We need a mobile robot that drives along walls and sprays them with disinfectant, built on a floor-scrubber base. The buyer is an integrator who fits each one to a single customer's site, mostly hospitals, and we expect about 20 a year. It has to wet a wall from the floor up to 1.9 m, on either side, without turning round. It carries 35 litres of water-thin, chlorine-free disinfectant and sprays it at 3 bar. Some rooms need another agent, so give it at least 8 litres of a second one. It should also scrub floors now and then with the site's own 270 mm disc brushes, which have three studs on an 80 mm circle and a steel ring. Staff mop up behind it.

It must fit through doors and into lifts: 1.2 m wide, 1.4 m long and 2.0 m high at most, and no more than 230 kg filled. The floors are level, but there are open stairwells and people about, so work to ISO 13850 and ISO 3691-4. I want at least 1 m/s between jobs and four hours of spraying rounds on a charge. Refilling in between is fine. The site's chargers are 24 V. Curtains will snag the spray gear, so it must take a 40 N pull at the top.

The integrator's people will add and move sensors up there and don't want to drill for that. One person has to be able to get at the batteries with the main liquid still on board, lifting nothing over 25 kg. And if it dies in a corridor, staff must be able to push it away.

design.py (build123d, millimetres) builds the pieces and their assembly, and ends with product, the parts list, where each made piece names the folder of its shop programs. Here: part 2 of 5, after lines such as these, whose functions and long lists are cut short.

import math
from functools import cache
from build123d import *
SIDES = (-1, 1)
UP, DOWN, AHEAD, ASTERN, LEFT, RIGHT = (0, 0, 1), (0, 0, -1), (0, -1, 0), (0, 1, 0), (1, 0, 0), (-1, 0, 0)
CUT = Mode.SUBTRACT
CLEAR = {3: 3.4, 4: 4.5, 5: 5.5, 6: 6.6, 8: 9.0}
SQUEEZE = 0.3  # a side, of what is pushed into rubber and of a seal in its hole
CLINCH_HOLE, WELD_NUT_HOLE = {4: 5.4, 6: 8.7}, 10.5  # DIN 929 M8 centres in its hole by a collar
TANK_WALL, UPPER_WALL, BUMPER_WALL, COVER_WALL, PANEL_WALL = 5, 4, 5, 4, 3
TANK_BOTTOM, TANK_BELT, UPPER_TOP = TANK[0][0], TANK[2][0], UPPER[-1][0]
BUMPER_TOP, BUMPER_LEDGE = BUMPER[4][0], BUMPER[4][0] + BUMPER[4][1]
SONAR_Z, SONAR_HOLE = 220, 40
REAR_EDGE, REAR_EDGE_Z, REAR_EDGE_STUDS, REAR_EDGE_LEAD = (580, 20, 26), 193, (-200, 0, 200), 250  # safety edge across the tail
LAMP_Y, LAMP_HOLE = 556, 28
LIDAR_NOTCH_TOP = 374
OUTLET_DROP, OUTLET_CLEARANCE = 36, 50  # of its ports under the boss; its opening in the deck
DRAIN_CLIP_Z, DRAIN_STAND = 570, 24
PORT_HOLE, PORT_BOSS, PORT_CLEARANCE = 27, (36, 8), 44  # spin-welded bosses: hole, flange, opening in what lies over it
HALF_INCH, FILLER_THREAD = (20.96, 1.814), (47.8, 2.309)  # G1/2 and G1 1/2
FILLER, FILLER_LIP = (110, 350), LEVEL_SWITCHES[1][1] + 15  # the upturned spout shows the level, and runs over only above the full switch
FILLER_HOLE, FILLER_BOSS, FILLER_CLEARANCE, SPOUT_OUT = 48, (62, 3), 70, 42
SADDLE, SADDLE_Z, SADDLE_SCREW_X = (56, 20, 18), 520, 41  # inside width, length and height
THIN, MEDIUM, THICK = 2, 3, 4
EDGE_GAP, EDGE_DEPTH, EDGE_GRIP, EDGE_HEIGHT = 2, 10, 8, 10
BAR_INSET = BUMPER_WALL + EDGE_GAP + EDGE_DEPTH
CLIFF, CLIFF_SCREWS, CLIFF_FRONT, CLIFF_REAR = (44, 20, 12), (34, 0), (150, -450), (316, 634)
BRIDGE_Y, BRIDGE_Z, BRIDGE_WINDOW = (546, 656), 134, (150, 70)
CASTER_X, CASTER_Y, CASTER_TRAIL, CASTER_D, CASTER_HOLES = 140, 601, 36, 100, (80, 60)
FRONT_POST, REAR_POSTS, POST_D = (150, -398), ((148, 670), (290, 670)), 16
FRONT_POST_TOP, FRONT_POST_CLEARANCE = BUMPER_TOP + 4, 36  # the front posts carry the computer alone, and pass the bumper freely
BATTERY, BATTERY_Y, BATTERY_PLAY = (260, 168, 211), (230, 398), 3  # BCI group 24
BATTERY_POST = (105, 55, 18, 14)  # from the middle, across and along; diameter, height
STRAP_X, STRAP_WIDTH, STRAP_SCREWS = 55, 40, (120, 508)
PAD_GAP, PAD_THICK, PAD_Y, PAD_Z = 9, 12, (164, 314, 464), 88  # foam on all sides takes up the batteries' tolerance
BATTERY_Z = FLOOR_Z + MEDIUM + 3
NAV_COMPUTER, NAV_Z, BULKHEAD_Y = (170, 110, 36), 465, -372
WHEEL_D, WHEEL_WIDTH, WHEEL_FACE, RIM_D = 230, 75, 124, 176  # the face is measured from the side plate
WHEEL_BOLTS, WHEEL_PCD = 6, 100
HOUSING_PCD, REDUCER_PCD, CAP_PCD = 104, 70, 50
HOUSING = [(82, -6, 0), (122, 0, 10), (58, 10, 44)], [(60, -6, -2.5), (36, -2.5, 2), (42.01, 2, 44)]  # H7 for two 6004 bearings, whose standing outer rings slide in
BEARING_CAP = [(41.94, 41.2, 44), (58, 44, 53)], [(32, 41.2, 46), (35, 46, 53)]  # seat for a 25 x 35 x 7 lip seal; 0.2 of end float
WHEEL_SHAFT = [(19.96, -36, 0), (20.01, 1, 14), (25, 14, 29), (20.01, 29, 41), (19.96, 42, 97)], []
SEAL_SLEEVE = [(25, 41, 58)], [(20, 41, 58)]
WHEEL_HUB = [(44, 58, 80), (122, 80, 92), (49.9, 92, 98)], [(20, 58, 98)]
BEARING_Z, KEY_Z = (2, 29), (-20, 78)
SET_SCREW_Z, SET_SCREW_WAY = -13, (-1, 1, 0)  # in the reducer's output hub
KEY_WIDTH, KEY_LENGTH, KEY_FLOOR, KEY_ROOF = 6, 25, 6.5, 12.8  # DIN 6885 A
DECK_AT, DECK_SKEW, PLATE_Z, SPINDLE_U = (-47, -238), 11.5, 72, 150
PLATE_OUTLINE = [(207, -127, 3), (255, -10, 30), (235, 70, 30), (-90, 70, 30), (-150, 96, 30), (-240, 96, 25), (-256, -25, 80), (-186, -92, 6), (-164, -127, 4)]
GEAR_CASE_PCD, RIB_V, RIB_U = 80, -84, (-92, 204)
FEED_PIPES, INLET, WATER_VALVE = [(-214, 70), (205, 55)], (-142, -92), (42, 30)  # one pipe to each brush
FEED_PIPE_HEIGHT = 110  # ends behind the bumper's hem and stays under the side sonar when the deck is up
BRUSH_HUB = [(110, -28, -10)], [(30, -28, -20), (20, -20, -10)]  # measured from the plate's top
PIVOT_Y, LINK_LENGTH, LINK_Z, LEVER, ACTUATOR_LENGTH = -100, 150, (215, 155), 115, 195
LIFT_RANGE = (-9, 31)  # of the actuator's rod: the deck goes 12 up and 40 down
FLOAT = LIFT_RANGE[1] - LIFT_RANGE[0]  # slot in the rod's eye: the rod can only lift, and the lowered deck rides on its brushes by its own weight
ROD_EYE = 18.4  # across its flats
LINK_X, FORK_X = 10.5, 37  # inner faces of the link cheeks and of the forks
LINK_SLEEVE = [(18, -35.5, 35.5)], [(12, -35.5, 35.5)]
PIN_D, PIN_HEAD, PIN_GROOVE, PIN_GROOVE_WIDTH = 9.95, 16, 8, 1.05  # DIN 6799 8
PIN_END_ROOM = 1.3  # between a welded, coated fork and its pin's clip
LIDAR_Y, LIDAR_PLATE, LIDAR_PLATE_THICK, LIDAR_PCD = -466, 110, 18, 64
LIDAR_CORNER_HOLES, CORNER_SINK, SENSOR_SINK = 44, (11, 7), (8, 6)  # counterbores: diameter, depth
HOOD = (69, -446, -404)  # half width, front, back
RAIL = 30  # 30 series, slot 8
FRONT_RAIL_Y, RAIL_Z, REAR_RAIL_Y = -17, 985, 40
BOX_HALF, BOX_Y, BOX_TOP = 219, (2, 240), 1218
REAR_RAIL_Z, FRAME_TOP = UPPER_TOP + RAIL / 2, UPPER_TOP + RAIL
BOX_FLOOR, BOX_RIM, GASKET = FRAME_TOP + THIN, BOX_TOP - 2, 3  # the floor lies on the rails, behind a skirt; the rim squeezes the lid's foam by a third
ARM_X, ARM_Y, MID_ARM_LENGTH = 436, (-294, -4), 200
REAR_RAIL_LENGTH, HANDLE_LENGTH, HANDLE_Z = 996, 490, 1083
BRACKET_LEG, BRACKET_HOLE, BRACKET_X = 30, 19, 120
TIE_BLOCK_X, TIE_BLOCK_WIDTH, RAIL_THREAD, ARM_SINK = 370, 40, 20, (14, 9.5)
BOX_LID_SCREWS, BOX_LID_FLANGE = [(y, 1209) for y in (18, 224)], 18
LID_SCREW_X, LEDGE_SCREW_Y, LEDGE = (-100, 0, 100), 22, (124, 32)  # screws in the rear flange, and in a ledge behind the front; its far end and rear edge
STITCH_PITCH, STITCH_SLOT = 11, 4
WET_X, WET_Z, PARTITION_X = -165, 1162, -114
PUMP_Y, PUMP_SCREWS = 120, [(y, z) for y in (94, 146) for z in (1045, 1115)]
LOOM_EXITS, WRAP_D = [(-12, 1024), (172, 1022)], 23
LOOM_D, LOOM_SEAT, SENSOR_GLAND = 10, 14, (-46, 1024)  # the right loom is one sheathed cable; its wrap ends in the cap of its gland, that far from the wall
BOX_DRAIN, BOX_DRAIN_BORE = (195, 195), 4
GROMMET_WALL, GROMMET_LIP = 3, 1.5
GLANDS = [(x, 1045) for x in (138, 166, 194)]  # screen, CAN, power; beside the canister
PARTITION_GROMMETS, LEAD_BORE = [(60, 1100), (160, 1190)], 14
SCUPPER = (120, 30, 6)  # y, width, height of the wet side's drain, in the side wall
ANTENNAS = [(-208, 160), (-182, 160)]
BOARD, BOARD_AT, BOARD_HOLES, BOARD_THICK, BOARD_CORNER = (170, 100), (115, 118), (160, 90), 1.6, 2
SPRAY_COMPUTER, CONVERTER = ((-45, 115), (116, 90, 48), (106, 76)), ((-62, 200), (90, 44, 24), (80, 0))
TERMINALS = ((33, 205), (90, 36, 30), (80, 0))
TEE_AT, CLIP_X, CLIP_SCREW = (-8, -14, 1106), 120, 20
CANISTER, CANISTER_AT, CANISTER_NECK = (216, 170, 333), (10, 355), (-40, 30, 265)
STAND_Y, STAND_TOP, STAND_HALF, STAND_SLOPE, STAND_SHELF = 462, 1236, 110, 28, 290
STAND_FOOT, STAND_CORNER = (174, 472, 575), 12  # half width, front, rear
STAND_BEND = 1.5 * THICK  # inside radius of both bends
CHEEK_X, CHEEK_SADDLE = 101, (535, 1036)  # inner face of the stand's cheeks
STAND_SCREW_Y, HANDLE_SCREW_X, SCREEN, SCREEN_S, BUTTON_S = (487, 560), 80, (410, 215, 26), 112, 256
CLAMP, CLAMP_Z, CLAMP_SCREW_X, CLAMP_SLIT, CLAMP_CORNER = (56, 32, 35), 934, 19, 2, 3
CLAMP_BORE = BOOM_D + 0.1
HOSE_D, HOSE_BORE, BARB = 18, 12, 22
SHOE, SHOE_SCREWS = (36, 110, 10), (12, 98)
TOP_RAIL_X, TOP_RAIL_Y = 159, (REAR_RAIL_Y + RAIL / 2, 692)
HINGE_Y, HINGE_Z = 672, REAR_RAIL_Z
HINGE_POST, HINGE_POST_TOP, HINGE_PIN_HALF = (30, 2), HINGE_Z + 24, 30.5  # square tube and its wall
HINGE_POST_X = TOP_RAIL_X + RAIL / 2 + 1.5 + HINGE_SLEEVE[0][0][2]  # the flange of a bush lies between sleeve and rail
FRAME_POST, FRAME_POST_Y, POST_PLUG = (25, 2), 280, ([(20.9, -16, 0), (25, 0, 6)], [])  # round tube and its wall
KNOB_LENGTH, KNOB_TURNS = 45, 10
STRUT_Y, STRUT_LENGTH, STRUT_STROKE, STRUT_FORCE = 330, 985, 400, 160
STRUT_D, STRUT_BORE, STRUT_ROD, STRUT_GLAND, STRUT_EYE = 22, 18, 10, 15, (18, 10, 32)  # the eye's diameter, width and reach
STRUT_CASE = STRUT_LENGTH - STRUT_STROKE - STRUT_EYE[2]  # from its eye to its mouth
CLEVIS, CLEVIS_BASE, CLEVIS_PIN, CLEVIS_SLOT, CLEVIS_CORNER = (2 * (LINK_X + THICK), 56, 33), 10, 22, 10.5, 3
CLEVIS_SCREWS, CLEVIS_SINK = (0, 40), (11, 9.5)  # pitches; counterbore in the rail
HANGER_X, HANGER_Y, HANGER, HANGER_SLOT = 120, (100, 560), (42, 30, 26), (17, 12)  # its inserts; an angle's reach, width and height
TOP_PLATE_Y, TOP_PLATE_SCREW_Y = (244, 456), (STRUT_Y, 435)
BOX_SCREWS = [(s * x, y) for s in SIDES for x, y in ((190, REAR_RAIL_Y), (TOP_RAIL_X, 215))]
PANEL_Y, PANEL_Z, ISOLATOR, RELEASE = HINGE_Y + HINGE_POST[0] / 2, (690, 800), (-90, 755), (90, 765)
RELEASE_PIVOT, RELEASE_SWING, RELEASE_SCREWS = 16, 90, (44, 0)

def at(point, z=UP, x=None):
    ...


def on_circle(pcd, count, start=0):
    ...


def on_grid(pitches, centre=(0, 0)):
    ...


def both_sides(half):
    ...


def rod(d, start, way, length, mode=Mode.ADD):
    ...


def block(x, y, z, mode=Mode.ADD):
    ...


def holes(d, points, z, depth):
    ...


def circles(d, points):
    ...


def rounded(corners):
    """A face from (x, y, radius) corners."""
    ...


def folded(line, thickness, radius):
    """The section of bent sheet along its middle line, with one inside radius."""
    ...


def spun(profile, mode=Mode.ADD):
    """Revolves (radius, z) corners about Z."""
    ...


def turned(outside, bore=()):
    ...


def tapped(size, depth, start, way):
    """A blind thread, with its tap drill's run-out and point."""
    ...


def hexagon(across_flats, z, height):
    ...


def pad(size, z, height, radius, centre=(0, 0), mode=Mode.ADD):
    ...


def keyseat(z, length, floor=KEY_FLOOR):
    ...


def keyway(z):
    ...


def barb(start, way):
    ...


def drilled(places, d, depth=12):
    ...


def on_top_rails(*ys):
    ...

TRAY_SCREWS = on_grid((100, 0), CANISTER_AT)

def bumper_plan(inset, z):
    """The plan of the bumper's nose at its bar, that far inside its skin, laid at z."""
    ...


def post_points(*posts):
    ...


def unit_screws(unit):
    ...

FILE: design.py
def make_strut_clevis():
    """z = 0 on the deck or the rail; its pin lies along x."""
    width, length, height = CLEVIS
    with BuildPart() as clevis:
        pad((width, length), 0, height, CLEVIS_CORNER)
        block((-CLEVIS_SLOT / 2, CLEVIS_SLOT / 2), (-length, length), (CLEVIS_BASE, height), CUT)
        holes(6, on_grid(CLEVIS_SCREWS), 0, CLEVIS_BASE)
        rod(10, (-width / 2, 0, CLEVIS_PIN), LEFT, width, CUT)
    return clevis.part


def strut_eye():
    """Round a pin along x; the strut leaves along +z."""
    d, width, reach = STRUT_EYE
    extrude(Plane.YZ * rounded(both_sides([(d / 2, -d / 2, d / 2 - 1), (d / 2, d / 2, 6), (6, reach, 0)])), width / 2, both=True)
    rod(10.1, (-width / 2, 0, 0), LEFT, width, CUT)


def make_strut_case():
    reach = STRUT_EYE[2]
    with BuildPart() as case:
        turned([(STRUT_D, reach, STRUT_CASE)])
        strut_eye()
        holes(STRUT_BORE, [(0, 0)], reach + 10, STRUT_CASE - STRUT_GLAND - reach - 10)
        holes(STRUT_ROD + 0.1, [(0, 0)], STRUT_CASE - STRUT_GLAND, STRUT_GLAND)
    return case.part


def make_strut_rod(locking=False):
    reach, mouth = STRUT_EYE[2], STRUT_LENGTH - STRUT_CASE
    piston = mouth + STRUT_GLAND
    with BuildPart() as ram:
        rod(STRUT_ROD, (0, 0, reach), UP, piston - reach)
        rod(STRUT_BORE - 0.1, (0, 0, piston), UP, 8)
        strut_eye()
        if locking:
            inside, outside = STRUT_D / 2 + 1, STRUT_D / 2 + 2
            spun([(0, reach - 2), (outside, reach - 2), (outside, mouth - 2), (inside, mouth - 2), (inside, reach), (0, reach)])
    return ram.part


def make_tank_hanger():
    """The tank's insert is the origin, and the rail lies toward +x."""
    (reach, width, height), rail = HANGER, TOP_RAIL_X - RAIL / 2 - HANGER_X
    with BuildPart() as hanger:
        extrude(Plane.XZ * folded([(rail - reach, THIN / 2), (rail - THIN / 2, THIN / 2), (rail - THIN / 2, height)], THIN, THIN), width / 2, both=True)
        with BuildSketch():
            SlotOverall(*HANGER_SLOT)
        extrude(amount=THIN, mode=CUT)
        rod(CLEAR[6], (rail, 0, RAIL / 2), RIGHT, THIN, CUT)
    return hanger.part


def release_screws():
    return on_grid(RELEASE_SCREWS, RELEASE)


def make_rear_panel():
    """Braces the hinge posts, and carries the isolator and the brake release; x runs across, y upward."""
    with BuildPart() as panel:
        with BuildSketch():
            with Locations((0, sum(PANEL_Z) / 2)):
                RectangleRounded(2 * HINGE_POST_X + 10, PANEL_Z[1] - PANEL_Z[0], 6)
            circles(22.3, [ISOLATOR])
            circles(CLINCH_HOLE[6], release_screws())
        extrude(amount=THIN)
    return panel.part


def make_lidar_hood():
    with BuildPart() as hood:
        extrude(Plane.XY.offset(TANK_BOTTOM) * folded(both_sides([(-HOOD[0], y) for y in HOOD[1:]]), THIN, THIN), LIDAR_NOTCH_TOP - TANK_BOTTOM - 2, UP)
        rod(16, (0, -410, 292), ASTERN, 12, CUT)
    return hood.part


def make_computer_bracket():
    with BuildPart() as bracket:
        upright, foot = BULKHEAD_Y + THIN / 2, FRONT_POST_TOP + THIN / 2
        extrude(Plane.YZ * folded([(FRONT_POST[1] - 14, foot), (upright, foot), (upright, NAV_Z + 65)], THIN, THIN), FRONT_POST[0] + 20, both=True)
        block((-FRONT_POST[0] + 25, FRONT_POST[0] - 25), (-430, -360), (340, 385), CUT)
        for s in SIDES:
            extrude(Plane.XZ * rounded([(s * 172, 390, 0), (s * 172, 540, 0), (s * 95, 540, 0)]), 450, both=True, mode=CUT)
        holes(CLEAR[6], post_points(FRONT_POST), FRONT_POST_TOP, THIN)
        for x, z in nav_screws():
            rod(CLINCH_HOLE[4], (x, BULKHEAD_Y, z), ASTERN, THIN, CUT)
    return bracket.part


def nav_screws():
    return on_grid((NAV_COMPUTER[0] - 12, NAV_COMPUTER[1] - 30), (0, NAV_Z))


def post_steps(length):
    return [(POST_D, 0, length)], []


FRONT_POST_LENGTH, REAR_POST_LENGTH = FRONT_POST_TOP - TANK_BOTTOM, BUMPER_LEDGE - BUMPER_WALL - TANK_BOTTOM
POST_THREAD = 14


def make_front_post():
    with BuildPart() as post:
        turned(*post_steps(FRONT_POST_LENGTH))
        tapped(6, POST_THREAD, (0, 0, 0), UP)
        tapped(6, POST_THREAD, (0, 0, FRONT_POST_LENGTH), DOWN)
    return post.part


def make_rear_post():
    with BuildPart() as post:
        turned(*post_steps(REAR_POST_LENGTH))
        holes(6, [(0, 0)], 0, REAR_POST_LENGTH)
    return post.part


def make_battery_mat():
    with BuildPart() as mat:
        pad((BATTERY[0], BATTERY_Y[1] - BATTERY_Y[0] + BATTERY[1]), 0, 3, 10)
    return mat.part


STRAP_Z = BATTERY_Z + BATTERY[2] + PAD_GAP


def make_battery_pad():
    """Drawn free: fitted, it is squeezed by a quarter."""
    with BuildPart() as foam:
        pad((STRAP_WIDTH, 30), -PAD_THICK, PAD_THICK, 2)
    return foam.part


def make_battery_strap():
    low, high = TANK_BOTTOM + MEDIUM / 2, STRAP_Z + MEDIUM / 2
    front, rear = STRAP_SCREWS
    with BuildPart() as strap:
        line = [(front - 10, low), (front + 14, low), (front + 14, high), (rear - 14, high), (rear - 14, low), (rear + 10, low)]
        extrude(Plane.YZ * folded(line, MEDIUM, MEDIUM), STRAP_WIDTH / 2, both=True)
        holes(CLEAR[6], [(0, y) for y in STRAP_SCREWS], TANK_BOTTOM, MEDIUM)
    return strap.part


# ======== Wheel drive: z runs outward along the axle, x upward
CAP_THREAD, SHAFT_THREAD = 11, 20


def make_axle_housing():
    with BuildPart() as housing:
        turned(*HOUSING)
        holes(CLEAR[8], on_circle(HOUSING_PCD, 4, 45), 0, 10)
        holes(CLEAR[6], on_circle(REDUCER_PCD, 4), -6, 16)
        for x, y in on_circle(CAP_PCD, 4, 45):
            tapped(4, CAP_THREAD, (x, y, HOUSING[0][-1][2]), DOWN)
    return housing.part


def make_bearing_cap():
    with BuildPart() as cap:
        turned(*BEARING_CAP)
        holes(CLEAR[4], on_circle(CAP_PCD, 4, 45), 44, 9)
    return cap.part


def make_wheel_shaft():
    with BuildPart() as shaft:
        turned(*WHEEL_SHAFT)
        tapped(8, SHAFT_THREAD, (0, 0, WHEEL_SHAFT[0][-1][2]), DOWN)
        for z in KEY_Z:
            keyseat(z, KEY_LENGTH, KEY_FLOOR)
    return shaft.part


def make_seal_sleeve():
    with BuildPart() as sleeve:
        turned(*SEAL_SLEEVE)
    return sleeve.part


def make_wheel_hub():
    with BuildPart() as hub:
        turned(*WHEEL_HUB)
        keyway(WHEEL_HUB[1][0][1:])
        holes(8, on_circle(WHEEL_PCD, WHEEL_BOLTS), 80, 12)
    return hub.part


def make_key(length):
    with BuildPart() as key:
        with BuildSketch(Plane.YZ.offset(KEY_FLOOR)):
            SlotOverall(length, KEY_WIDTH, rotation=90)
        extrude(amount=KEY_WIDTH)
    return key.part


def make_ring(outside, inside, z0, z1):
    with BuildPart() as ring:
        rod(outside, (0, 0, z0), UP, z1 - z0)
        holes(inside, [(0, 0)], z0, z1 - z0)
    return ring.part


def make_tyre():
    inner, outer, tread, seat = WHEEL_FACE - WHEEL_WIDTH, WHEEL_FACE, WHEEL_D / 2, RIM_D / 2
    with BuildPart() as tyre:
        section = [(seat, inner + 5, 0), (seat + 9, inner + 5, 0), (seat + 9, inner, 0), (tread, inner + 2, 12), (tread, outer - 2, 12),
                   (seat + 9, outer, 0), (seat + 9, outer - 5, 0), (seat, outer - 5, 0)]
        revolve(Plane.XZ * rounded(section), Axis.Z)
        for z in (inner + 19, outer - 21):
            spun([(tread - 2, z), (tread + 1, z), (tread + 1, z + 2), (tread - 2, z + 2)], CUT)
    return tyre.part


def make_rim():
    inner, outer, seat, web = WHEEL_FACE - WHEEL_WIDTH + 1, WHEEL_FACE - 1, RIM_D / 2, WHEEL_HUB[0][1][2]
    with BuildPart() as rim:
        section = [(25, web, 0), (seat - 4, web, 4), (seat - 4, inner, 3), (seat + 9, inner, 0), (seat + 9, inner + 4, 0), (seat, inner + 4, 0), (seat, outer - 4, 0),
                   (seat + 9, outer - 4, 0), (seat + 9, outer, 0), (seat - 4, outer, 4), (seat - 9, web + 9, 4), (68, web + 9, 2), (63, web + 5, 2), (25, web + 5, 0)]
        revolve(Plane.XZ * rounded(section), Axis.Z)
        holes(CLEAR[8], on_circle(WHEEL_PCD, WHEEL_BOLTS), web, 10)
    return rim.part


def on_set_screw(radius):
    return Vector(0, 0, SET_SCREW_Z) + Vector(SET_SCREW_WAY).normalized() * radius


def make_reducer_case():
    with BuildPart() as case:
        spun([(18.2, -3), (30, -3), (30, -6), (40, -6), (40, -76), (14, -76), (14, -68), (31, -68), (31, -22), (18.2, -22)])
        holes(6, on_circle(REDUCER_PCD, 4), -20, 14)
        rod(7, (0, 0, SET_SCREW_Z), SET_SCREW_WAY, 42, CUT)
    return case.part


def make_reducer_carrier():
    with BuildPart() as carrier:
        spun([(10, -3), (18, -3), (18, -22.5), (30, -22.5), (30, -66), (7.5, -66), (7.5, -44), (0, -44), (0, -38), (10, -38)])
        keyway((-38, -3))
        rod(5, (0, 0, SET_SCREW_Z), SET_SCREW_WAY, 20, CUT)
    return carrier.part


def make_motor_stator():
    with BuildPart() as stator:
        spun([(7.2, -76), (35, -76), (35, -156), (7.2, -156), (7.2, -146), (20.5, -146), (20.5, -86), (7.2, -86)])
        block((32, 39.5), (-9, 9), (-152, -128))
    return stator.part


def make_motor_rotor():
    with BuildPart() as rotor:
        spun([(0, -46), (7, -46), (7, -88), (20, -88), (20, -144), (7, -144), (7, -158), (5, -158), (5, -194), (0, -194)])
    return rotor.part


def make_brake():
    with BuildPart() as brake:
        spun([(7.5, -156), (34, -156), (34, -181), (7.5, -181)])
        block((-4, 4), (32, 40), (-176, -164))
        block((31, 39.5), (-9, 9), (-179, -159))  # houses the release yoke, and takes the ferrule of its cable
    return brake.part


# Brake release: z out of the rear panel, y downward. Pulled up, the lever latches past centre and holds both brakes off
def make_release_base():
    with BuildPart() as base:
        pad((60, 70), 0, 4, 5, (0, 18))
        for s in SIDES:
            block((s * 5.2, s * 12), (-14, 14), (4, RELEASE_PIVOT + 14))
            rod(9, (s * 14, 20, 8), ASTERN, 36)
        block((-12, 12), (-14, -4), (RELEASE_PIVOT + 10, RELEASE_PIVOT + 14))
        block((-5, 5), (30, 40), (4, RELEASE_PIVOT - 4))
        rod(6, (-12, 0, RELEASE_PIVOT), LEFT, 24)
        holes(CLEAR[6], on_grid(RELEASE_SCREWS), 0, 4)
    return base.part


def make_release_lever():
    with BuildPart() as lever:
        rod(16, (-5, 0, RELEASE_PIVOT), LEFT, 10)
        block((-5, 5), (0, 80), (RELEASE_PIVOT - 4, RELEASE_PIVOT + 4))
        pad((22, 50), RELEASE_PIVOT - 4, 10, 8, (0, 95))
        rod(6.1, (-5, 0, RELEASE_PIVOT), LEFT, 10, CUT)
    return lever.part


def make_encoder():
    with BuildPart() as encoder:
        spun([(5.5, -181), (22, -181), (22, -199), (0, -199), (0, -196), (5.5, -196)])
        block((20, 29), (-7, 7), (-197, -185))
    return encoder.part


# Caster: z = 0 on the floor, under the swivel axis
def make_caster_plate():
    with BuildPart() as plate:
        pad((100, 82), BRIDGE_Z - 4, 4, 8)
        rod(62, (0, 0, BRIDGE_Z - 13), UP, 9)
        rod(16, (0, 0, BRIDGE_Z - 26), UP, 13)
        rod(26, (0, 0, BRIDGE_Z - 29), UP, 3)
        holes(CLEAR[8], on_grid(CASTER_HOLES), BRIDGE_Z - 4, 4)
    return plate.part


def make_caster_fork():
    crown, axle = BRIDGE_Z - 13.1, CASTER_D / 2
    with BuildPart() as fork:
        rod(66, (0, 0, crown - 12.8), UP, 12.8)
        for s in SIDES:
            cheek = rounded([(-24, crown - 6, 0), (CASTER_TRAIL - 6, axle - 14, 8), (CASTER_TRAIL + 18, axle - 14, 12), (24, crown - 6, 0)])
            extrude(Plane.YZ.offset(s * 19) * cheek, 3, (s, 0, 0))
        rod(12, (-25, CASTER_TRAIL, axle), LEFT, 50)
        holes(16.2, [(0, 0)], crown - 13, 14)
    return fork.part


def make_caster_wheel():
    radius = CASTER_D / 2
    with BuildPart() as wheel:
        half = [(18.8, 6.1, 0), (18.8, 14, 0), (8, 16, 0), (8, 34, 0), (16, 36, 0), (16, radius, 6)]
        revolve(Plane.XZ * rounded([(r, z, c) for z, r, c in both_sides(half)]), Axis.Z)
    return wheel.part


# ======== Brush deck: drawn in the plate's own frame, z = 0 on its underside
DECK_FRAME = Pos(*DECK_AT, PLATE_Z) * Rot(Z=DECK_SKEW)
DECK_PIN_Y = PIVOT_Y - LINK_LENGTH
SPINDLES = [(s * SPINDLE_U, 0) for s in SIDES]
BRUSH_STUD, BRUSH_STUDS = 14, on_circle(80, 3, 60)  # take the three studs of a brush
MAGNET, MAGNETS = (20, 6), on_circle(76, 3)  # hold the brush by its steel ring, with 75 N each
INLET_FLANGE, INLET_HOLES = 24, on_grid((28, 0), (0, 14))
INLET_SCREWS = [(INLET[0] + u, INLET[1] + v) for u, v in INLET_HOLES]
SKIRT_STUD = (-238, -14)  # the splash skirt hooks on it when the brushes are fitted
COLLAR_SCREWS = [Rot(Z=turn) * at((12, 0, 8), LEFT) for turn in (-90, -160)]  # hold a feed pipe in its foot
WATER_PORTS = (-13, 0, 13)  # push-in ports of the water valve: to the right brush, from the tank, to the left brush


def gear_case_screws():
    return [(u + x, v + y) for u, v in SPINDLES for x, y in on_circle(GEAR_CASE_PCD, 4, 45)]


def make_deck_plate():
    with BuildPart() as plate:
        with BuildSketch():
            add(rounded(PLATE_OUTLINE))
            circles(44, SPINDLES)
            circles(CLEAR[6], gear_case_screws())
            circles(12.5, [*FEED_PIPES, INLET])
            circles(CLEAR[6], INLET_SCREWS)
            circles(6, [SKIRT_STUD])
        extrude(amount=THICK)
    return plate.part


def make_deck_rib():
    """x along the deck, y upward."""
    with BuildPart() as rib:
        with BuildSketch():
            add(rounded([(RIB_U[0], 0, 0), (RIB_U[1], 0, 0), (RIB_U[1], 56, 8), (RIB_U[0], 56, 8)]))
            circles(12.5, [WATER_VALVE])
        extrude(amount=THICK)
    return rib.part


def make_deck_hanger():
    foot = PLATE_Z + THICK
    with BuildPart() as hanger:
        with BuildSketch():
            add(rounded([(DECK_PIN_Y - 42, foot, 0), (DECK_PIN_Y + 42, foot, 0), (DECK_PIN_Y + 16, LINK_Z[0] + 17, 12), (DECK_PIN_Y - 16, LINK_Z[0] + 17, 12)]))
            circles(10, [(DECK_PIN_Y, z) for z in LINK_Z])
        extrude(amount=THICK)
    return hanger.part


def make_link_cheek():
    """The chassis pivot is the origin, x runs rearward."""
    with BuildPart() as cheek:
        with BuildSketch():
            SlotCenterPoint((-LINK_LENGTH / 2, 0), (0, 0), 32)
            circles(LINK_SLEEVE[0][0][0] + 0.2, [(0, 0), (-LINK_LENGTH, 0)])
        extrude(amount=THICK)
    return cheek.part


def make_crank_cheek():
    with BuildPart() as cheek:
        with BuildSketch():
            add(rounded([(-LINK_LENGTH - 16, -16, 15), (17, -16, 15), (14, LEVER + 14, 12), (-14, LEVER + 14, 12), (-17, 18, 12), (-LINK_LENGTH - 16, 16, 15)]))
            circles(LINK_SLEEVE[0][0][0] + 0.2, [(0, 0), (-LINK_LENGTH, 0)])
            circles(10, [(0, LEVER)])
        extrude(amount=THICK)
    return cheek.part


def make_link_sleeve():
    with BuildPart() as sleeve:
        turned(*LINK_SLEEVE)
    return sleeve.part


def make_link_bush(length=12):
    with BuildPart() as bush:
        spun([(5, -length), (6.03, -length), (6.03, 0), (9, 0), (9, 1), (5, 1)])
    return bush.part


def pin_steps(half):
    """A headed pin through a fork whose inner faces lie half from the middle."""
    span = half + THICK
    return [(PIN_HEAD, -span - 3, -span), (PIN_D, -span, span + 5)], []


def pin_groove(half):
    start = half + THICK + PIN_END_ROOM
    return start, start + PIN_GROOVE_WIDTH


def make_pin(half):
    with BuildPart() as pin:
        turned(*pin_steps(half))
        z0, z1 = pin_groove(half)
        spun([(PIN_GROOVE / 2, z0), (6, z0), (6, z1), (PIN_GROOVE / 2, z1)], CUT)
    return pin.part


def make_link_pin():
    return make_pin(FORK_X)


def make_actuator_pin():
    return make_pin(LINK_X)

def make_e_clip():
    with BuildPart() as clip:
        rod(16, (0, 0, 0), UP, 1)
        holes(PIN_GROOVE, [(0, 0)], 0, 1)
        block((0, 9), (-3.3, 3.3), (0, 1), CUT)
    return clip.part


def make_actuator_case():
    """The rear eye is the origin, the rod leaves along -y."""
    with BuildPart() as case:
        rod(20, (0, 11, 0), AHEAD, 35)
        block((-20, 20), (-44, -23), (-18, 56))
        rod(30, (0, -44, 0), AHEAD, 82)
        rod(36, (0, -44, 36), AHEAD, 66)
        rod(20.2, (0, -50, 0), AHEAD, 80, CUT)
        rod(12, (-15, 0, 0), LEFT, 30, CUT)
    return case.part


def make_actuator_rod():
    with BuildPart() as ram:
        block((-ROD_EYE / 2, ROD_EYE / 2), (-12, FLOAT + 12), (-11, 11))
        rod(20, (0, FLOAT + 12, 0), ASTERN, ACTUATOR_LENGTH - FLOAT - 62 + LIFT_RANGE[0])
        with BuildSketch(Plane.YZ):
            with Locations((FLOAT / 2, 0)):
                SlotCenterToCenter(FLOAT, 12.1)
        extrude(amount=15, both=True, mode=CUT)
    return ram.part


def make_gear_case():
    with BuildPart() as case:
        rod(104, (0, 0, 0), UP, 8)
        rod(98, (0, 0, 8), UP, 46)
        rod(60, (62, 0, 0), UP, 54)
        with Locations(Rot(Z=-112)):
            block((45, 55), (-30, 30), (8, 54), CUT)
        holes(20.2, [(0, 0)], 0, 12)
        holes(80, [(0, 0)], 16, 20)
        holes(20.2, [(0, 0)], 12, 30)
        holes(6, on_circle(GEAR_CASE_PCD, 4, 45), 0, 12)
    return case.part


def make_brush_motor():
    with BuildPart() as motor:
        rod(100, (0, 0, 54), UP, 5)
        rod(62, (62, 0, 54), UP, 100)
        rod(20, (62, 0, 154), UP, 5)
    return motor.part


def make_brush_spindle():
    with BuildPart() as spindle:
        spun([(0, -19.5), (9.98, -19.5), (9.98, -10), (10, -10), (10, 16.3), (38, 16.3), (38, 35.7), (10, 35.7), (10, 41), (0, 41)])
        rod(26, (0, 0, -10), UP, 8)
        block((0, KEY_FLOOR + KEY_WIDTH), (-KEY_WIDTH / 2, KEY_WIDTH / 2), (-19, -10))
        holes(6, [(0, 0)], -19.5, 16)
    return spindle.part


def make_brush_hub():
    with BuildPart() as hub:
        turned(*BRUSH_HUB)
        keyway(BRUSH_HUB[1][1][1:])
        holes(BRUSH_STUD, BRUSH_STUDS, BRUSH_HUB[0][0][1], 18)
        holes(MAGNET[0] + 0.1, MAGNETS, BRUSH_HUB[0][0][1], MAGNET[1] + 0.2)
    return hub.part


def make_magnet():
    with BuildPart() as magnet:
        rod(MAGNET[0], (0, 0, 0), UP, MAGNET[1])
    return magnet.part


def make_feed_pipe():
    with BuildPart() as pipe:
        spun([(4, -12), (6, -12), (6, 0), (13, 0), (13, 14), (9, 14), (9, 62), (8, 62), (8, FEED_PIPE_HEIGHT), (4, FEED_PIPE_HEIGHT)])
        for place in COLLAR_SCREWS:
            rod(8, place.position, place.z_axis.direction, 2, CUT)
            rod(4, place.position, -place.z_axis.direction, 7, CUT)
    return pipe.part


def make_inlet_elbow():
    """A spare water inlet of the scrubber, capped."""
    with BuildPart() as elbow:
        pad((42, 16), 0, INLET_FLANGE, 7, (0, 14))
        rod(20, (0, 0, 0), UP, INLET_FLANGE)
        rod(11.5, (0, 0, -THICK), UP, THICK)
        rod(15, (0, 0, 13), AHEAD, 34)
        rod(20, (0, -14, 13), AHEAD, 8)
        rod(8, (0, 0, -THICK), UP, 23, CUT)
        rod(18, (0, -24, 13), AHEAD, 12)
        rod(7, (0, 0, 13), AHEAD, 32, CUT)
        holes(CLEAR[6], INLET_HOLES, 0, INLET_FLANGE)
    return elbow.part


def make_water_valve():
    with BuildPart() as valve:
        spun([(0, -14), (6, -14), (6, 0), (20, 0), (20, 20), (18, 22), (3, 22), (3, 20), (0, 20)])
        for x in WATER_PORTS:
            rod(12, (x, 0, 10), ASTERN, 28)
    return valve.part


# ======== Electrics and sensors
def make_battery():
    with BuildPart() as battery:
        pad(BATTERY[:2], 0, BATTERY[2], 6)
        for s in SIDES:
            rod(BATTERY_POST[2], (s * BATTERY_POST[0], -BATTERY_POST[1], BATTERY[2]), UP, BATTERY_POST[3])
    return battery.part


def make_terminal_cover(length):
    """A boot over a battery's post; its lead leaves along +y. The long one holds the main fuse."""
    d, height = BATTERY_POST[2:]
    with BuildPart() as cover:
        rod(d + 10, (0, 0, 0), UP, height + 12)
        rod(18, (0, 0, height + 2), ASTERN, length)
        holes(d - 2 * SQUEEZE, [(0, 0)], 0, height)
        rod(9, (0, 0, height + 2), ASTERN, length, CUT)
    return cover.part


def make_isolator():
    """z = 0 on the panel's inner face; its two studs point along +y."""
    with BuildPart() as switch:
        pad((44, 40), -26, 26, 6)
        spun([(0, 0), (11, 0), (11, 12), (7, 12), (7, 16), (0, 16)])
        block((-3, 3), (-10, 10), (16, 28))
        for s in SIDES:
            rod(14, (s * 12, 20, -13), ASTERN, 16)
    return switch.part


def make_unit(unit, screw):
    """A bought module: a housing on a flanged base, with its plug strip on top."""
    _, (length, width, height), pitches = unit
    along_x = pitches[0] > pitches[1]
    with BuildPart() as module:
        pad((length, width), 0, 3, 3)
        pad((length - 24 * along_x, width - 24 * (not along_x)), 3, height - 9, 3)
        pad((length - 36, 14) if along_x else (14, width - 36), height - 6, 6, 1)
        holes(CLEAR[screw], on_grid(pitches), 0, 3)
    return module.part


def make_lidar_plate():
    with BuildPart() as plate:
        pad((LIDAR_PLATE, LIDAR_PLATE), 0, LIDAR_PLATE_THICK, 7)
        corners = on_grid((2 * LIDAR_CORNER_HOLES,) * 2)
        holes(CLEAR[6], corners, 0, LIDAR_PLATE_THICK)
        holes(CORNER_SINK[0], corners, LIDAR_PLATE_THICK - CORNER_SINK[1], CORNER_SINK[1])
        holes(CLEAR[4], on_circle(LIDAR_PCD, 4), 0, LIDAR_PLATE_THICK)
        holes(SENSOR_SINK[0], on_circle(LIDAR_PCD, 4), 0, SENSOR_SINK[1])
    return plate.part


def finned(root, tips, z, count=36):
    """A drum with radial fins whose tips run from one radius to the other."""
    rod(2 * root, (0, 0, z[0]), UP, z[1] - z[0])
    with BuildPart(mode=Mode.PRIVATE) as fin:
        extrude(Plane.XZ * rounded([(root - 1, z[0], 0), (tips[0], z[0], 0), (tips[1], z[1], 0), (root - 1, z[1], 0)]), 1.4, both=True)
    with PolarLocations(0, count):
        add(fin.part)


def make_lidar_base():
    with BuildPart() as base:
        finned(40, (48, 45), (0, 29))
        holes(4, on_circle(LIDAR_PCD, 4), 0, 10)
    return base.part


def make_lidar_window():
    with BuildPart() as window:
        rod(79, (0, 0, 29), UP, 29)
    return window.part


def make_lidar_cap():
    with BuildPart() as cap:
        rod(90, (0, 0, 58), UP, 7)
        finned(37, (45, 45), (65, 87))
    return cap.part


def stem(hole, wall):
    """The side of what is pushed into the grommet of a hole, from its tip up, with a barb behind the grommet."""
    radius = hole / 2 - GROMMET_WALL + SQUEEZE
    return [(radius - 0.7, -wall - 7), (radius + 0.7, -wall - 2), (radius, -wall - 2), (radius, GROMMET_LIP)]


def make_sonar():
    side = stem(SONAR_HOLE, BUMPER_WALL)
    with BuildPart() as sonar:
        spun([(0, -26), (side[0][0], -26), *side, (19, GROMMET_LIP), (19, 2.2), (17, 2.2), (15, -3), (13, -3), (13, -1), (9, -1), (9, -2), (0, -2)])
    return sonar.part


def make_cliff_sensor():
    """Looks along +z."""
    with BuildPart() as sensor:
        pad(CLIFF[:2], 0, CLIFF[2], 4)
        pad((20, 10), CLIFF[2] - 1, 1, 3, mode=CUT)
        holes(4, on_grid(CLIFF_SCREWS), 0, 9)
    return sensor.part


def make_front_edge():
    """z = 0 under the bar, which its foot grips."""
    low = (THICK - EDGE_HEIGHT) / 2
    with BuildPart() as edge:
        extrude(bumper_plan(BAR_INSET - EDGE_DEPTH, low), EDGE_HEIGHT, UP)
        extrude(bumper_plan(BAR_INSET + EDGE_GRIP, low), EDGE_HEIGHT, UP, mode=CUT)
        extrude(bumper_plan(BAR_INSET, SQUEEZE), THICK - 2 * SQUEEZE, UP, mode=CUT)
    return edge.part


def make_rear_edge():
    """z = 0 on the bumper."""
    length, height, depth = REAR_EDGE
    with BuildPart() as edge:
        extrude(Plane.YZ * rounded(both_sides([(height / 2, 0, 0), (height / 2, depth, height / 2 - 1)])), length / 2, both=True)
        for x in REAR_EDGE_STUDS:
            rod(6, (x, 0, 0), DOWN, 16)
    return edge.part


def make_lamp():
    side = stem(LAMP_HOLE, BUMPER_WALL)
    with BuildPart() as lamp:
        spun([(0, -22), (side[0][0], -22), *side, (13, GROMMET_LIP), (13, 2.2), (11, 2.2), (10, -2), (6, -2), (5, 1), (0, 1)])
    return lamp.part


# What sits in the main tank's wall: z = 0 on the wall for a boss, and on the boss for what screws into it
def make_port_boss():
    (flange, height), bore = PORT_BOSS, HALF_INCH[0] / 2
    with BuildPart() as boss:
        spun([(bore, -TANK_WALL), (PORT_HOLE / 2, -TANK_WALL), (PORT_HOLE / 2, 0), (flange / 2, 0), (flange / 2, height), (bore, height)])
    return boss.part


def port_stud():
    """G1/2, under a hexagon with a captive seal."""
    rod(HALF_INCH[0], (0, 0, 0), DOWN, 12)
    hexagon(27, 0, 8)


def make_level_switch():
    with BuildPart() as switch:
        port_stud()
        rod(16, (0, 0, -12), DOWN, 44)
        rod(10, (0, 0, 8), UP, 10)
    return switch.part


def make_tank_vent():
    with BuildPart() as vent:
        port_stud()
        spun([(0, 8), (13, 8), (13, 14), (10, 17), (0, 17)])
    return vent.part


def make_tank_outlet():
    """Its push-in port for the pump lies along +x, the drain's barb along -y."""
    with BuildPart() as tee:
        port_stud()
        rod(28, (0, 0, 8), UP, OUTLET_DROP + 4)
        rod(19, (0, 0, OUTLET_DROP), LEFT, 30)
        rod(19, (0, 0, OUTLET_DROP), AHEAD, 16)
        barb((0, -16, OUTLET_DROP), AHEAD)
        holes(12, [(0, 0)], -12, OUTLET_DROP + 18)
        rod(9, (0, 0, OUTLET_DROP), AHEAD, 16 + BARB, CUT)
    return tee.part


def make_tank_valve():
    """On the end of the drain hose, drawn shut: its spout points along +z, and its lever stands on +x."""
    with BuildPart() as valve:
        barb((0, 0, 0), DOWN)
        rod(28, (0, 0, 0), UP, 44)
        rod(16, (0, 0, 44), UP, 24)
        rod(10, (0, 0, 22), LEFT, 22)
        block((22, 28), (-6, 30), (17, 27))
        holes(9, [(0, 0)], -BARB, BARB + 14)
        holes(10, [(0, 0)], 30, 38)
    return valve.part


def make_drain_clip():
    """z = 0 on the tank's back; the hose lies along x, and snaps in through a flared mouth."""
    with BuildPart() as clip:
        block((-8, 8), (-CLIP_SCREW - 8, 8), (0, 3))
        block((-8, 8), (-6, 6), (0, DRAIN_STAND))
        rod(HOSE_D + 4, (-8, 0, DRAIN_STAND), LEFT, 16)
        rod(HOSE_D - SQUEEZE, (-8, 0, DRAIN_STAND), LEFT, 16, CUT)
        extrude(Plane.YZ * rounded(both_sides([(4, DRAIN_STAND, 0), (11, DRAIN_STAND + 12, 0)])), 8, both=True, mode=CUT)
        holes(CLEAR[6], [(0, -CLIP_SCREW)], 0, 3)
    return clip.part


def make_brush_outlet():
    with BuildPart() as outlet:
        port_stud()
        rod(14, (0, 0, 8), UP, 10)
    return outlet.part


SPOUT_HEIGHT, SPOUT_D, UNION = FILLER_LIP - FILLER[1], 56, 12


def make_filler_boss():
    (flange, height), bore, stud = FILLER_BOSS, 19, FILLER_THREAD[0] / 2
    with BuildPart() as boss:
        spun([(bore, -TANK_WALL), (FILLER_HOLE / 2, -TANK_WALL), (FILLER_HOLE / 2, 0), (flange / 2, 0), (flange / 2, height), (stud, height), (stud, height + UNION), (bore, height + UNION)])
    return boss.part


def make_filler_neck():
    """An elbow on a union nut, with a funnel mouth; z = 0 on the tank's wall, -y upward."""
    seat = FILLER_BOSS[1] + UNION
    with BuildPart() as neck:
        rod(58, (0, 0, seat - UNION + 1), UP, UNION + 4)
        rod(44, (0, 0, seat), UP, SPOUT_OUT - seat)
        rod(46, (0, 24, SPOUT_OUT), AHEAD, SPOUT_HEIGHT + 2)
        rod(SPOUT_D, (0, 22 - SPOUT_HEIGHT, SPOUT_OUT), AHEAD, 22)
        holes(FILLER_THREAD[0], [(0, 0)], 0, seat)
        holes(38, [(0, 0)], seat, SPOUT_OUT - seat)
        rod(40, (0, 21, SPOUT_OUT), AHEAD, SPOUT_HEIGHT + 21, CUT)
        rod(SPOUT_D - 6, (0, 19 - SPOUT_HEIGHT, SPOUT_OUT), AHEAD, 19, CUT)
    return neck.part


def make_filler_cap():
    """z = 0 on the spout's lip."""
    with BuildPart() as cap:
        spun([(0, 0), (SPOUT_D / 2, 0), (SPOUT_D / 2, -14), (SPOUT_D / 2 + 3, -14), (SPOUT_D / 2 + 3, 3), (SPOUT_D / 2 + 1, 5), (0, 5)])
        block((-25, 25), (-3, 3), (5, 15))
    return cap.part


# ======== Spray frame
def rail_section():
    """The outline of the 30 x 30 profile with its four slots, as corners."""
    half = RAIL / 2
    side = [(half, -half + 1), (half, -4.1), (half - 2.2, -4.1), (half - 2.2, -8.25), (9.5, -8.25), (6, -4.6), (6, 4.6), (9.5, 8.25), (half - 2.2, 8.25), (half - 2.2, 4.1), (half, 4.1), (half, half - 1)]
    return [p for turn in (lambda x, y: (x, y), lambda x, y: (-y, x), lambda x, y: (-x, -y), lambda x, y: (y, -x)) for p in (turn(*q) for q in side)]


RAIL_BORES = [((0, 0), 6.8), *[(p, 4) for p in on_grid((23.2, 23.2))]]
FRONT_RAIL_LENGTH, ARM_LENGTH = 2 * ARM_X - RAIL, ARM_Y[1] - ARM_Y[0]
ARM_SCREW = FRONT_RAIL_Y - sum(ARM_Y) / 2


def make_rail(length, sunk_screws=(), tapped_ends=()):
    """sunk_screws: z, size and counterbore of screws that bear on the core."""
    with BuildPart() as rail:
        with BuildSketch(Plane.XY.offset(-length / 2)):
            Polygon(*rail_section(), align=None)
            for centre, d in RAIL_BORES:
                circles(d, [centre])
        extrude(amount=length)
        for z, size, (d, depth) in sunk_screws:
            rod(CLEAR[size], (0, -RAIL / 2, z), ASTERN, RAIL, CUT)
            rod(d, (0, -RAIL / 2, z), ASTERN, depth, CUT)
        for s in tapped_ends:
            rod(8, (0, 0, s * length / 2), (0, 0, -s), RAIL_THREAD, CUT)
    return rail.part


def make_front_rail():
    return make_rail(FRONT_RAIL_LENGTH, tapped_ends=SIDES)


def make_rear_rail():
    return make_rail(REAR_RAIL_LENGTH, [(s * TOP_RAIL_X, 8, ARM_SINK) for s in SIDES])


TOP_RAIL_LENGTH, TOP_RAIL_MIDDLE = TOP_RAIL_Y[1] - TOP_RAIL_Y[0], sum(TOP_RAIL_Y) / 2


def make_top_rail():
    """z runs rearward, -y upward."""
    with BuildPart() as rail:
        add(make_rail(TOP_RAIL_LENGTH, [(y - TOP_RAIL_MIDDLE, 6, CLEVIS_SINK) for _, y in on_grid(CLEVIS_SCREWS, (0, STRUT_Y))], [-1]))
        rod(CLEAR[8], (0, -RAIL / 2, FRAME_POST_Y - TOP_RAIL_MIDDLE), ASTERN, RAIL, CUT)
        rod(10, (-RAIL / 2, 0, HINGE_Y - TOP_RAIL_MIDDLE), LEFT, RAIL, CUT)
    return rail.part


def make_hinge_pin():
    return make_pin(HINGE_PIN_HALF)


def make_star_knob():
    """Holds the top down on a frame post."""
    with BuildPart() as knob:
        spun([*shank(8, KNOB_LENGTH), (8, 0), (8, 12), (20, 15), (20, 23), (17, 25), (0, 25)])
        holes(12, on_circle(45, 7), 10, 16)
    return knob.part


def make_top_plate():
    """Spans the top rails under the canister, and sheds the strainer's drips beyond the upper tank's shafts."""
    with BuildPart() as plate:
        with BuildSketch():
            with Locations((0, sum(TOP_PLATE_Y) / 2)):
                RectangleRounded(2 * BOX_HALF, TOP_PLATE_Y[1] - TOP_PLATE_Y[0], 6)
            circles(CLEAR[8], on_top_rails(FRAME_POST_Y))
            circles(CLEAR[6], on_top_rails(*TOP_PLATE_SCREW_Y))
            circles(CLINCH_HOLE[6], TRAY_SCREWS)
        extrude(amount=MEDIUM)
    return plate.part


def make_side_arm():
    return make_rail(ARM_LENGTH, [(ARM_SCREW, 8, ARM_SINK)])


def make_middle_arm():
    return make_rail(MID_ARM_LENGTH)


def make_handle_rail():
    return make_rail(HANDLE_LENGTH)


TIE_BLOCK_LENGTH, TIE_BLOCK_HEIGHT = REAR_RAIL_Y - FRONT_RAIL_Y, RAIL_Z - REAR_RAIL_Z
TIE_BLOCK_DOWN, TIE_BLOCK_AHEAD = (-9, TIE_BLOCK_HEIGHT, TIE_BLOCK_LENGTH - RAIL / 2), (9, TIE_BLOCK_HEIGHT - RAIL / 2, TIE_BLOCK_LENGTH)


def make_tie_block():
    """Lies on the rear rail and carries the front rail: y runs upward, z away from the front rail."""
    with BuildPart() as tie:
        block((-TIE_BLOCK_WIDTH / 2, TIE_BLOCK_WIDTH / 2), (0, TIE_BLOCK_HEIGHT), (0, TIE_BLOCK_LENGTH))
        rod(CLEAR[6], TIE_BLOCK_DOWN, AHEAD, TIE_BLOCK_HEIGHT, CUT)
        rod(CLEAR[6], TIE_BLOCK_AHEAD, DOWN, TIE_BLOCK_LENGTH, CUT)
    return tie.part


def make_rail_cap():
    with BuildPart() as cap:
        pad((RAIL, RAIL), 0, 4, 2)
        rod(6.84, (0, 0, 0), DOWN, 10)  # a peg with crush ribs, drawn smooth
    return cap.part


def make_corner_bracket():
    """Its legs lie along x and z."""
    with BuildPart() as bracket:
        extrude(Plane.XZ * rounded([(0, 0, 0), (BRACKET_LEG, 0, 0), (BRACKET_LEG, 4, 0), (4, BRACKET_LEG, 0), (0, BRACKET_LEG, 0)]), 13, both=True)
        block((4, BRACKET_LEG), (-10, 10), (4, BRACKET_LEG), CUT)
        rod(CLEAR[6], (BRACKET_HOLE, 0, 0), UP, 4, CUT)
        rod(CLEAR[6], (0, 0, BRACKET_HOLE), LEFT, 4, CUT)
    return bracket.part


def make_slot_nut():
    """z = 0 is the rail's face, the slot runs along x. A sprung ball on the slot's floor keeps the nut where it is set."""
    with BuildPart() as nut:
        extrude(Plane.YZ * rounded(both_sides([(3.9, -0.6, 0), (3.9, -2.2, 0), (7.8, -2.2, 0), (7.8, -5.2, 0), (5.6, -7.4, 0)])), 8, both=True)
        holes(6, [(0, 0)], -8, 8)
        with Locations((5.6, 2.6, -7.2)):
            Sphere(1.8)
    return nut.part


def make_boom_clamp():
    """A slit collar round the boom's axis: one of the two screws that hold it to the rail draws the slit shut."""
    width, thick, height = CLAMP
    with BuildPart() as clamp:
        pad((width, thick), 0, height, CLAMP_CORNER)
        holes(CLAMP_BORE, [(0, 0)], 0, height)
        block((0, width), (-CLAMP_SLIT / 2, CLAMP_SLIT / 2), (0, height), CUT)
        for s in SIDES:
            rod(CLEAR[6], (s * CLAMP_SCREW_X, -thick / 2, REAR_RAIL_Z - CLAMP_Z), ASTERN, thick, CUT)
    return clamp.part


def make_sensor_shoe():
    with BuildPart() as shoe:
        pad(SHOE[:2], 0, SHOE[2], 3, (0, SHOE[1] / 2))
        chamfer(shoe.edges().group_by(Axis.Z)[-1], 1)
        holes(CLEAR[6], [(0, y) for y in SHOE_SCREWS], 0, SHOE[2])
    return shoe.part


def make_wall_sensor():
    with BuildPart() as sensor:
        pad((30, 62), 0, 30, 4, (0, 57))
        pad((24, 30), 0, 3, 4, (0, SHOE_SCREWS[1] - 4))
        rod(28, (0, 70, 16), RIGHT, 32)
        holes(CLEAR[6], [(0, SHOE_SCREWS[1])], 0, 3)
    return sensor.part


# ======== Control box, drawn where it stands
BOX_INNER = BOX_HALF - THIN


def rail_notch():
    block((-300, 300), (REAR_RAIL_Y - RAIL / 2 - 0.5, REAR_RAIL_Y + RAIL / 2 + 0.5), (UPPER_TOP, FRAME_TOP + 0.3), CUT)


def clip_screws():
    return [(s * CLIP_X, TEE_AT[2] - CLIP_SCREW) for s in SIDES]


def bracket_screws():
    return [(s * BRACKET_X, RAIL_Z + RAIL / 2 + BRACKET_HOLE) for s in SIDES]


def rear_lid_screws():
    return [(x, BOX_LID_SCREWS[0][1]) for x in LID_SCREW_X]


def ledge_screws():
    return [(x, LEDGE_SCREW_Y) for x in LID_SCREW_X]


def make_box_wrap():
    side, front = BOX_HALF - THIN / 2, BOX_Y[0] + THIN / 2
    with BuildPart() as wrap:
        extrude(Plane.XY.offset(UPPER_TOP + 1) * folded([(-side, BOX_Y[1]), (-side, front), (side, front), (side, BOX_Y[1])], THIN, THIN), BOX_RIM - UPPER_TOP - 1, UP)
        with Locations(*[(s * BOX_HALF, BOX_Y[0], z) for s in SIDES for z in range(BOX_FLOOR + 10, BOX_RIM - 6, STITCH_PITCH)]):
            Box(4 * THIN, 4 * THIN, STITCH_SLOT, mode=CUT)
        rail_notch()
        block((-BOX_HALF, -BOX_INNER), (SCUPPER[0] - SCUPPER[1] / 2, SCUPPER[0] + SCUPPER[1] / 2), (BOX_FLOOR, BOX_FLOOR + SCUPPER[2]), CUT)
        for d, points in ((25.2, LOOM_EXITS[:1]), (12.2, [SENSOR_GLAND]), (HOSE_D + 2 * GROMMET_WALL, [LOOM_EXITS[1], (WET_X, WET_Z)]), (CLINCH_HOLE[6], bracket_screws()), (CLINCH_HOLE[4], clip_screws())):
            for x, z in points:
                rod(d, (x, BOX_Y[0], z), ASTERN, THIN, CUT)
        for y, z in BOX_LID_SCREWS:
            rod(CLINCH_HOLE[4], (-BOX_HALF, y, z), LEFT, 2 * BOX_HALF, CUT)
    return wrap.part


def make_corner_seal():
    """A bead of sealant behind the stitches of a corner."""
    with BuildPart() as bead:
        extrude(rounded([(0, 0, THIN), (8, 0, 0), (0, 8, 0)]), BOX_RIM - BOX_FLOOR - 1, UP)
    return bead.part


def standoffs():
    return on_grid(BOARD_HOLES, BOARD_AT) + [p for unit in (SPRAY_COMPUTER, CONVERTER, TERMINALS) for p in unit_screws(unit)]


def make_box_floor():
    with BuildPart() as floor:
        with BuildSketch():
            add(rounded(both_sides([(BOX_INNER, BOX_Y[0] + THIN, THIN), (BOX_INNER, BOX_Y[1] - THIN, 0)])))
            circles(CLEAR[6], BOX_SCREWS)
            circles(4.2, standoffs())
            circles(BOX_DRAIN_BORE + 2 * GROMMET_WALL, [BOX_DRAIN])
        extrude(amount=THIN)
    return floor.part


def make_box_back():
    """The box has no vents: its half a square metre of aluminium gives off the heat."""
    with BuildPart() as back:
        with BuildSketch():
            add(rounded(both_sides([(BOX_INNER, FRAME_TOP, 0), (BOX_INNER, BOX_RIM, 0)])))
            circles(WRAP_D + 2 * GROMMET_WALL, [(WET_X, WET_Z)])
            circles(16.2, GLANDS)
            circles(CLINCH_HOLE[4], rear_lid_screws())
        extrude(amount=THIN)
    return back.part


def make_box_partition():
    """Welded tight to floor, front and back; x runs rearward, y upward."""
    front, rear = BOX_Y[0] + THIN, BOX_Y[1] - THIN
    with BuildPart() as partition:
        with BuildSketch():
            Polygon((front, BOX_FLOOR), (rear, BOX_FLOOR), (rear, BOX_RIM), (front, BOX_RIM), align=None)
            circles(CLEAR[4], PUMP_SCREWS)
            circles(LEAD_BORE + 2 * GROMMET_WALL, PARTITION_GROMMETS)
        extrude(amount=THIN)
    return partition.part


def make_lid_ledge():
    """Welded in behind the front, flush with the rim."""
    near, front = PARTITION_X + THIN, BOX_Y[0] + THIN
    with BuildPart() as ledge:
        with BuildSketch():
            add(rounded([(near, front, 5), (LEDGE[0], front, 0), (*LEDGE, 8), (near, LEDGE[1], 0)]))
            circles(CLINCH_HOLE[4], ledge_screws())
        extrude(amount=MEDIUM)
    return ledge.part


def make_box_lid():
    """Screwed down along all four edges."""
    side, rear, top = BOX_HALF + 2 + THIN / 2, BOX_Y[1] + 2 + THIN / 2, BOX_TOP + THIN / 2
    hem = BOX_TOP + THIN - BOX_LID_FLANGE
    with BuildPart() as lid:
        extrude(Plane.XZ.offset(2 - BOX_Y[0]) * folded([(-side, hem), (-side, top), (side, top), (side, hem)], THIN, THIN), BOX_Y[1] - BOX_Y[0] + 2, ASTERN)
        extrude(Plane.YZ * folded([(BOX_Y[0], top), (rear, top), (rear, hem)], THIN, THIN), BOX_HALF - 3, both=True)
        for y, z in BOX_LID_SCREWS:
            rod(CLEAR[4], (-side - 2, y, z), LEFT, 2 * side + 4, CUT)
        for x, z in rear_lid_screws():
            rod(CLEAR[4], (x, rear - THIN, z), ASTERN, 2 * THIN, CUT)
        holes(CLEAR[4], ledge_screws(), BOX_TOP, THIN)
        holes(CLEAR[6], ANTENNAS, BOX_TOP, THIN)
    return lid.part


def make_lid_gasket():
    """Lines the lid, and is drawn free."""
    with BuildPart() as gasket:
        pad((2 * BOX_HALF, BOX_Y[1] - BOX_Y[0]), 0, GASKET, 2, (0, sum(BOX_Y) / 2))
        holes(13, ANTENNAS, 0, GASKET)
        holes(9, ledge_screws(), 0, GASKET)
    return gasket.part


def make_valve_board():
    with BuildPart() as board:
        pad(BOARD, 0, BOARD_THICK, BOARD_CORNER)
        holes(3.2, on_grid(BOARD_HOLES), 0, BOARD_THICK)
    return board.part


def make_antenna():
    with BuildPart() as antenna:
        section = [(0, -10, 0), (3, -10, 0), (3, 0, 0), (5.5, 0, 0), (5.5, 10, 0), (6.5, 10, 0), (6.5, 32, 0), (9.5, 36, 0), (9, 156, 6), (0, 156, 0)]
        revolve(Plane.XZ * rounded(section), Axis.Z)
    return antenna.part


def make_grommet(bore, wall=THIN, squeeze=0):
    inner, seat = bore / 2, bore / 2 + GROMMET_WALL + squeeze
    with BuildPart() as grommet:
        spun([(inner, -wall - 2), (seat - 1, -wall - 2), (seat + 0.8, -wall), (seat, -wall), (seat, 0), (seat + 2.5, 0), (seat + 2, GROMMET_LIP), (inner, GROMMET_LIP)])
    return grommet.part


def make_gland(size, bore, across_flats, cap, height):
    with BuildPart() as gland:
        spun([(0, -8), (size / 2, -8), (size / 2, 5.5), (cap / 2, 5.5), (cap / 2, height - 6), (size / 2, height), (0, height)])
        hexagon(across_flats, 0, 3.5)
        holes(bore, [(0, 0)], -8, height + 8)
    return gland.part


def make_loom_gland():
    """Seals on the loom's sheath, and its cap grips the end of the wrap."""
    with BuildPart() as gland:
        add(make_gland(25, LOOM_D, 29, 30, LOOM_SEAT + 10))
        holes(WRAP_D, [(0, 0)], LOOM_SEAT, 10)
    return gland.part


def make_canister_tray():
    half_x, half_y = CANISTER[0] / 2 + 1.5, CANISTER[1] / 2 + 1.5
    with BuildPart() as tray:
        for plane, half, width in ((Plane.XZ, half_x, half_y - 12), (Plane.YZ, half_y, half_x - 12)):
            extrude(plane * folded([(-half, 60), (-half, THIN / 2), (half, THIN / 2), (half, 60)], THIN, THIN), width, both=True)
        fillet([edge for edge in tray.edges().group_by(Axis.Z)[-1] if edge.length < 2 * THIN], 8)
        holes(CLEAR[6], on_grid((100, 0)), 0, THIN)
    return tray.part


SHELF = Plane((0, STAND_Y, STAND_TOP), LEFT, (0, math.sin(math.radians(STAND_SLOPE)), math.cos(math.radians(STAND_SLOPE))))
SCREEN_SCREWS, BUTTONS = on_grid((75, 75), (0, SCREEN_S)), [(x, BUTTON_S) for x in (-75, -25, 25, 75)]  # VESA 75; 22 mm panel holes


def make_console_stand():
    """Its foot reaches out to the top rails."""
    foot, end, (half, front, rear) = FRAME_TOP + THICK / 2, SHELF.from_local_coords((0, STAND_SHELF)), STAND_FOOT
    with BuildPart() as stand:
        extrude(Plane.YZ * folded([(rear, foot), (STAND_Y, foot), (STAND_Y, STAND_TOP), (end.Y, end.Z)], THICK, STAND_BEND), STAND_HALF, both=True)
        fillet(stand.edges().filter_by(Axis((0, 0, 0), SHELF.z_dir)).sort_by(Axis.Y)[-2:], STAND_CORNER)
        pad((2 * half, rear - front), FRAME_TOP, THICK, STAND_CORNER, (0, (front + rear) / 2))
        holes(CLEAR[6], on_top_rails(*STAND_SCREW_Y), FRAME_TOP, THICK)
        drilled([at((s * HANDLE_SCREW_X, STAND_Y, HANDLE_Z), AHEAD) for s in SIDES], CLEAR[6], THICK)
        drilled([SHELF.location * Pos(*p) for p in SCREEN_SCREWS], CLEAR[4], THICK)
        drilled([SHELF.location * Pos(*p) for p in BUTTONS], 22.3, THICK)
    return stand.part


def make_stand_cheek():
    """Welded in between foot, upright and shelf, so that the stop button stands firm; x runs rearward, y upward."""
    front, foot, notch = STAND_Y + THICK / 2, FRAME_TOP + THICK, RAIL / 2 + 1
    under = lambda s: tuple(SHELF.from_local_coords((0, s, -THICK / 2)))[1:]
    tip = under(STAND_SHELF - STAND_CORNER)
    with BuildPart() as cheek:
        with BuildSketch():
            add(rounded([(front + 10, foot, 0), (STAND_FOOT[2] - 3, foot, 0), (tip[0] - 6, tip[1] - 12, 8), (*tip, 0), (*under(18), 0), (front, STAND_TOP - 18, 0),
                         (front, HANDLE_Z + notch, 0), (front + RAIL + 1, HANDLE_Z + notch, 1), (front + RAIL + 1, HANDLE_Z - notch, 1), (front, HANDLE_Z - notch, 0), (front, foot + 10, 0)]))
            circles(CLINCH_HOLE[6], on_grid((0, 2 * SADDLE_SCREW_X), CHEEK_SADDLE))
        extrude(amount=MEDIUM)
    return cheek.part


def make_screen():
    with BuildPart() as screen:
        pad(SCREEN[:2], 0, SCREEN[2], 8)
        pad((SCREEN[0] - 40, SCREEN[1] - 30), SCREEN[2] - 1, 1, 2, mode=CUT)
        holes(4, on_grid((75, 75)), 0, 10)
    return screen.part


def make_stop_button():
    with BuildPart() as button:
        spun([(0, -42), (11, -42), (11, 0), (15, 0), (15, 10), (9, 10), (9, 18), (20, 18), (20, 25), (14, 30), (0, 31)])
    return button.part


def make_reset_button():
    with BuildPart() as button:
        spun([(0, -42), (11, -42), (11, 0), (14.5, 0), (14, 10), (11.5, 10), (11.5, 8), (0, 8)])
    return button.part


def make_charge_socket():
    with BuildPart() as socket:
        spun([(0, -42), (11, -42), (11, 0), (15, 0), (15, 7), (13, 9), (0, 9)])
        block((-4, 4), (12, 20), (0, 8))
    return socket.part


def make_key_switch():
    with BuildPart() as switch:
        spun([(0, -42), (11, -42), (11, 0), (14.5, 0), (13.5, 9), (0, 9)])
        block((-10, 10), (-1.2, 1.2), (9, 32))
    return switch.part


# ======== Liquid side
def canister_body(inset=0):
    width, depth, height = CANISTER
    with BuildPart() as body:
        pad((width - 2 * inset, depth - 2 * inset), inset, height - 2 * inset, 36 - inset)
        fillet(body.edges().group_by(Axis.Z)[-1], 28 - inset)
        fillet(body.edges().group_by(Axis.Z)[0], 10 - inset)
        pad((140 + 2 * inset, 60 + 2 * inset), -1, 7 + inset, 20, mode=CUT)
        block((-120, 10 + inset), (-inset, 90), (CANISTER_NECK[2] - inset, 400), CUT)
        rod(48 - 6 * inset, (*CANISTER_NECK[:2], CANISTER_NECK[2] - 5), UP, 27 + inset)
    return body.part


def make_canister():
    with BuildPart() as canister:
        add(canister_body())
        add(canister_body(1.5), mode=CUT)
    return canister.part
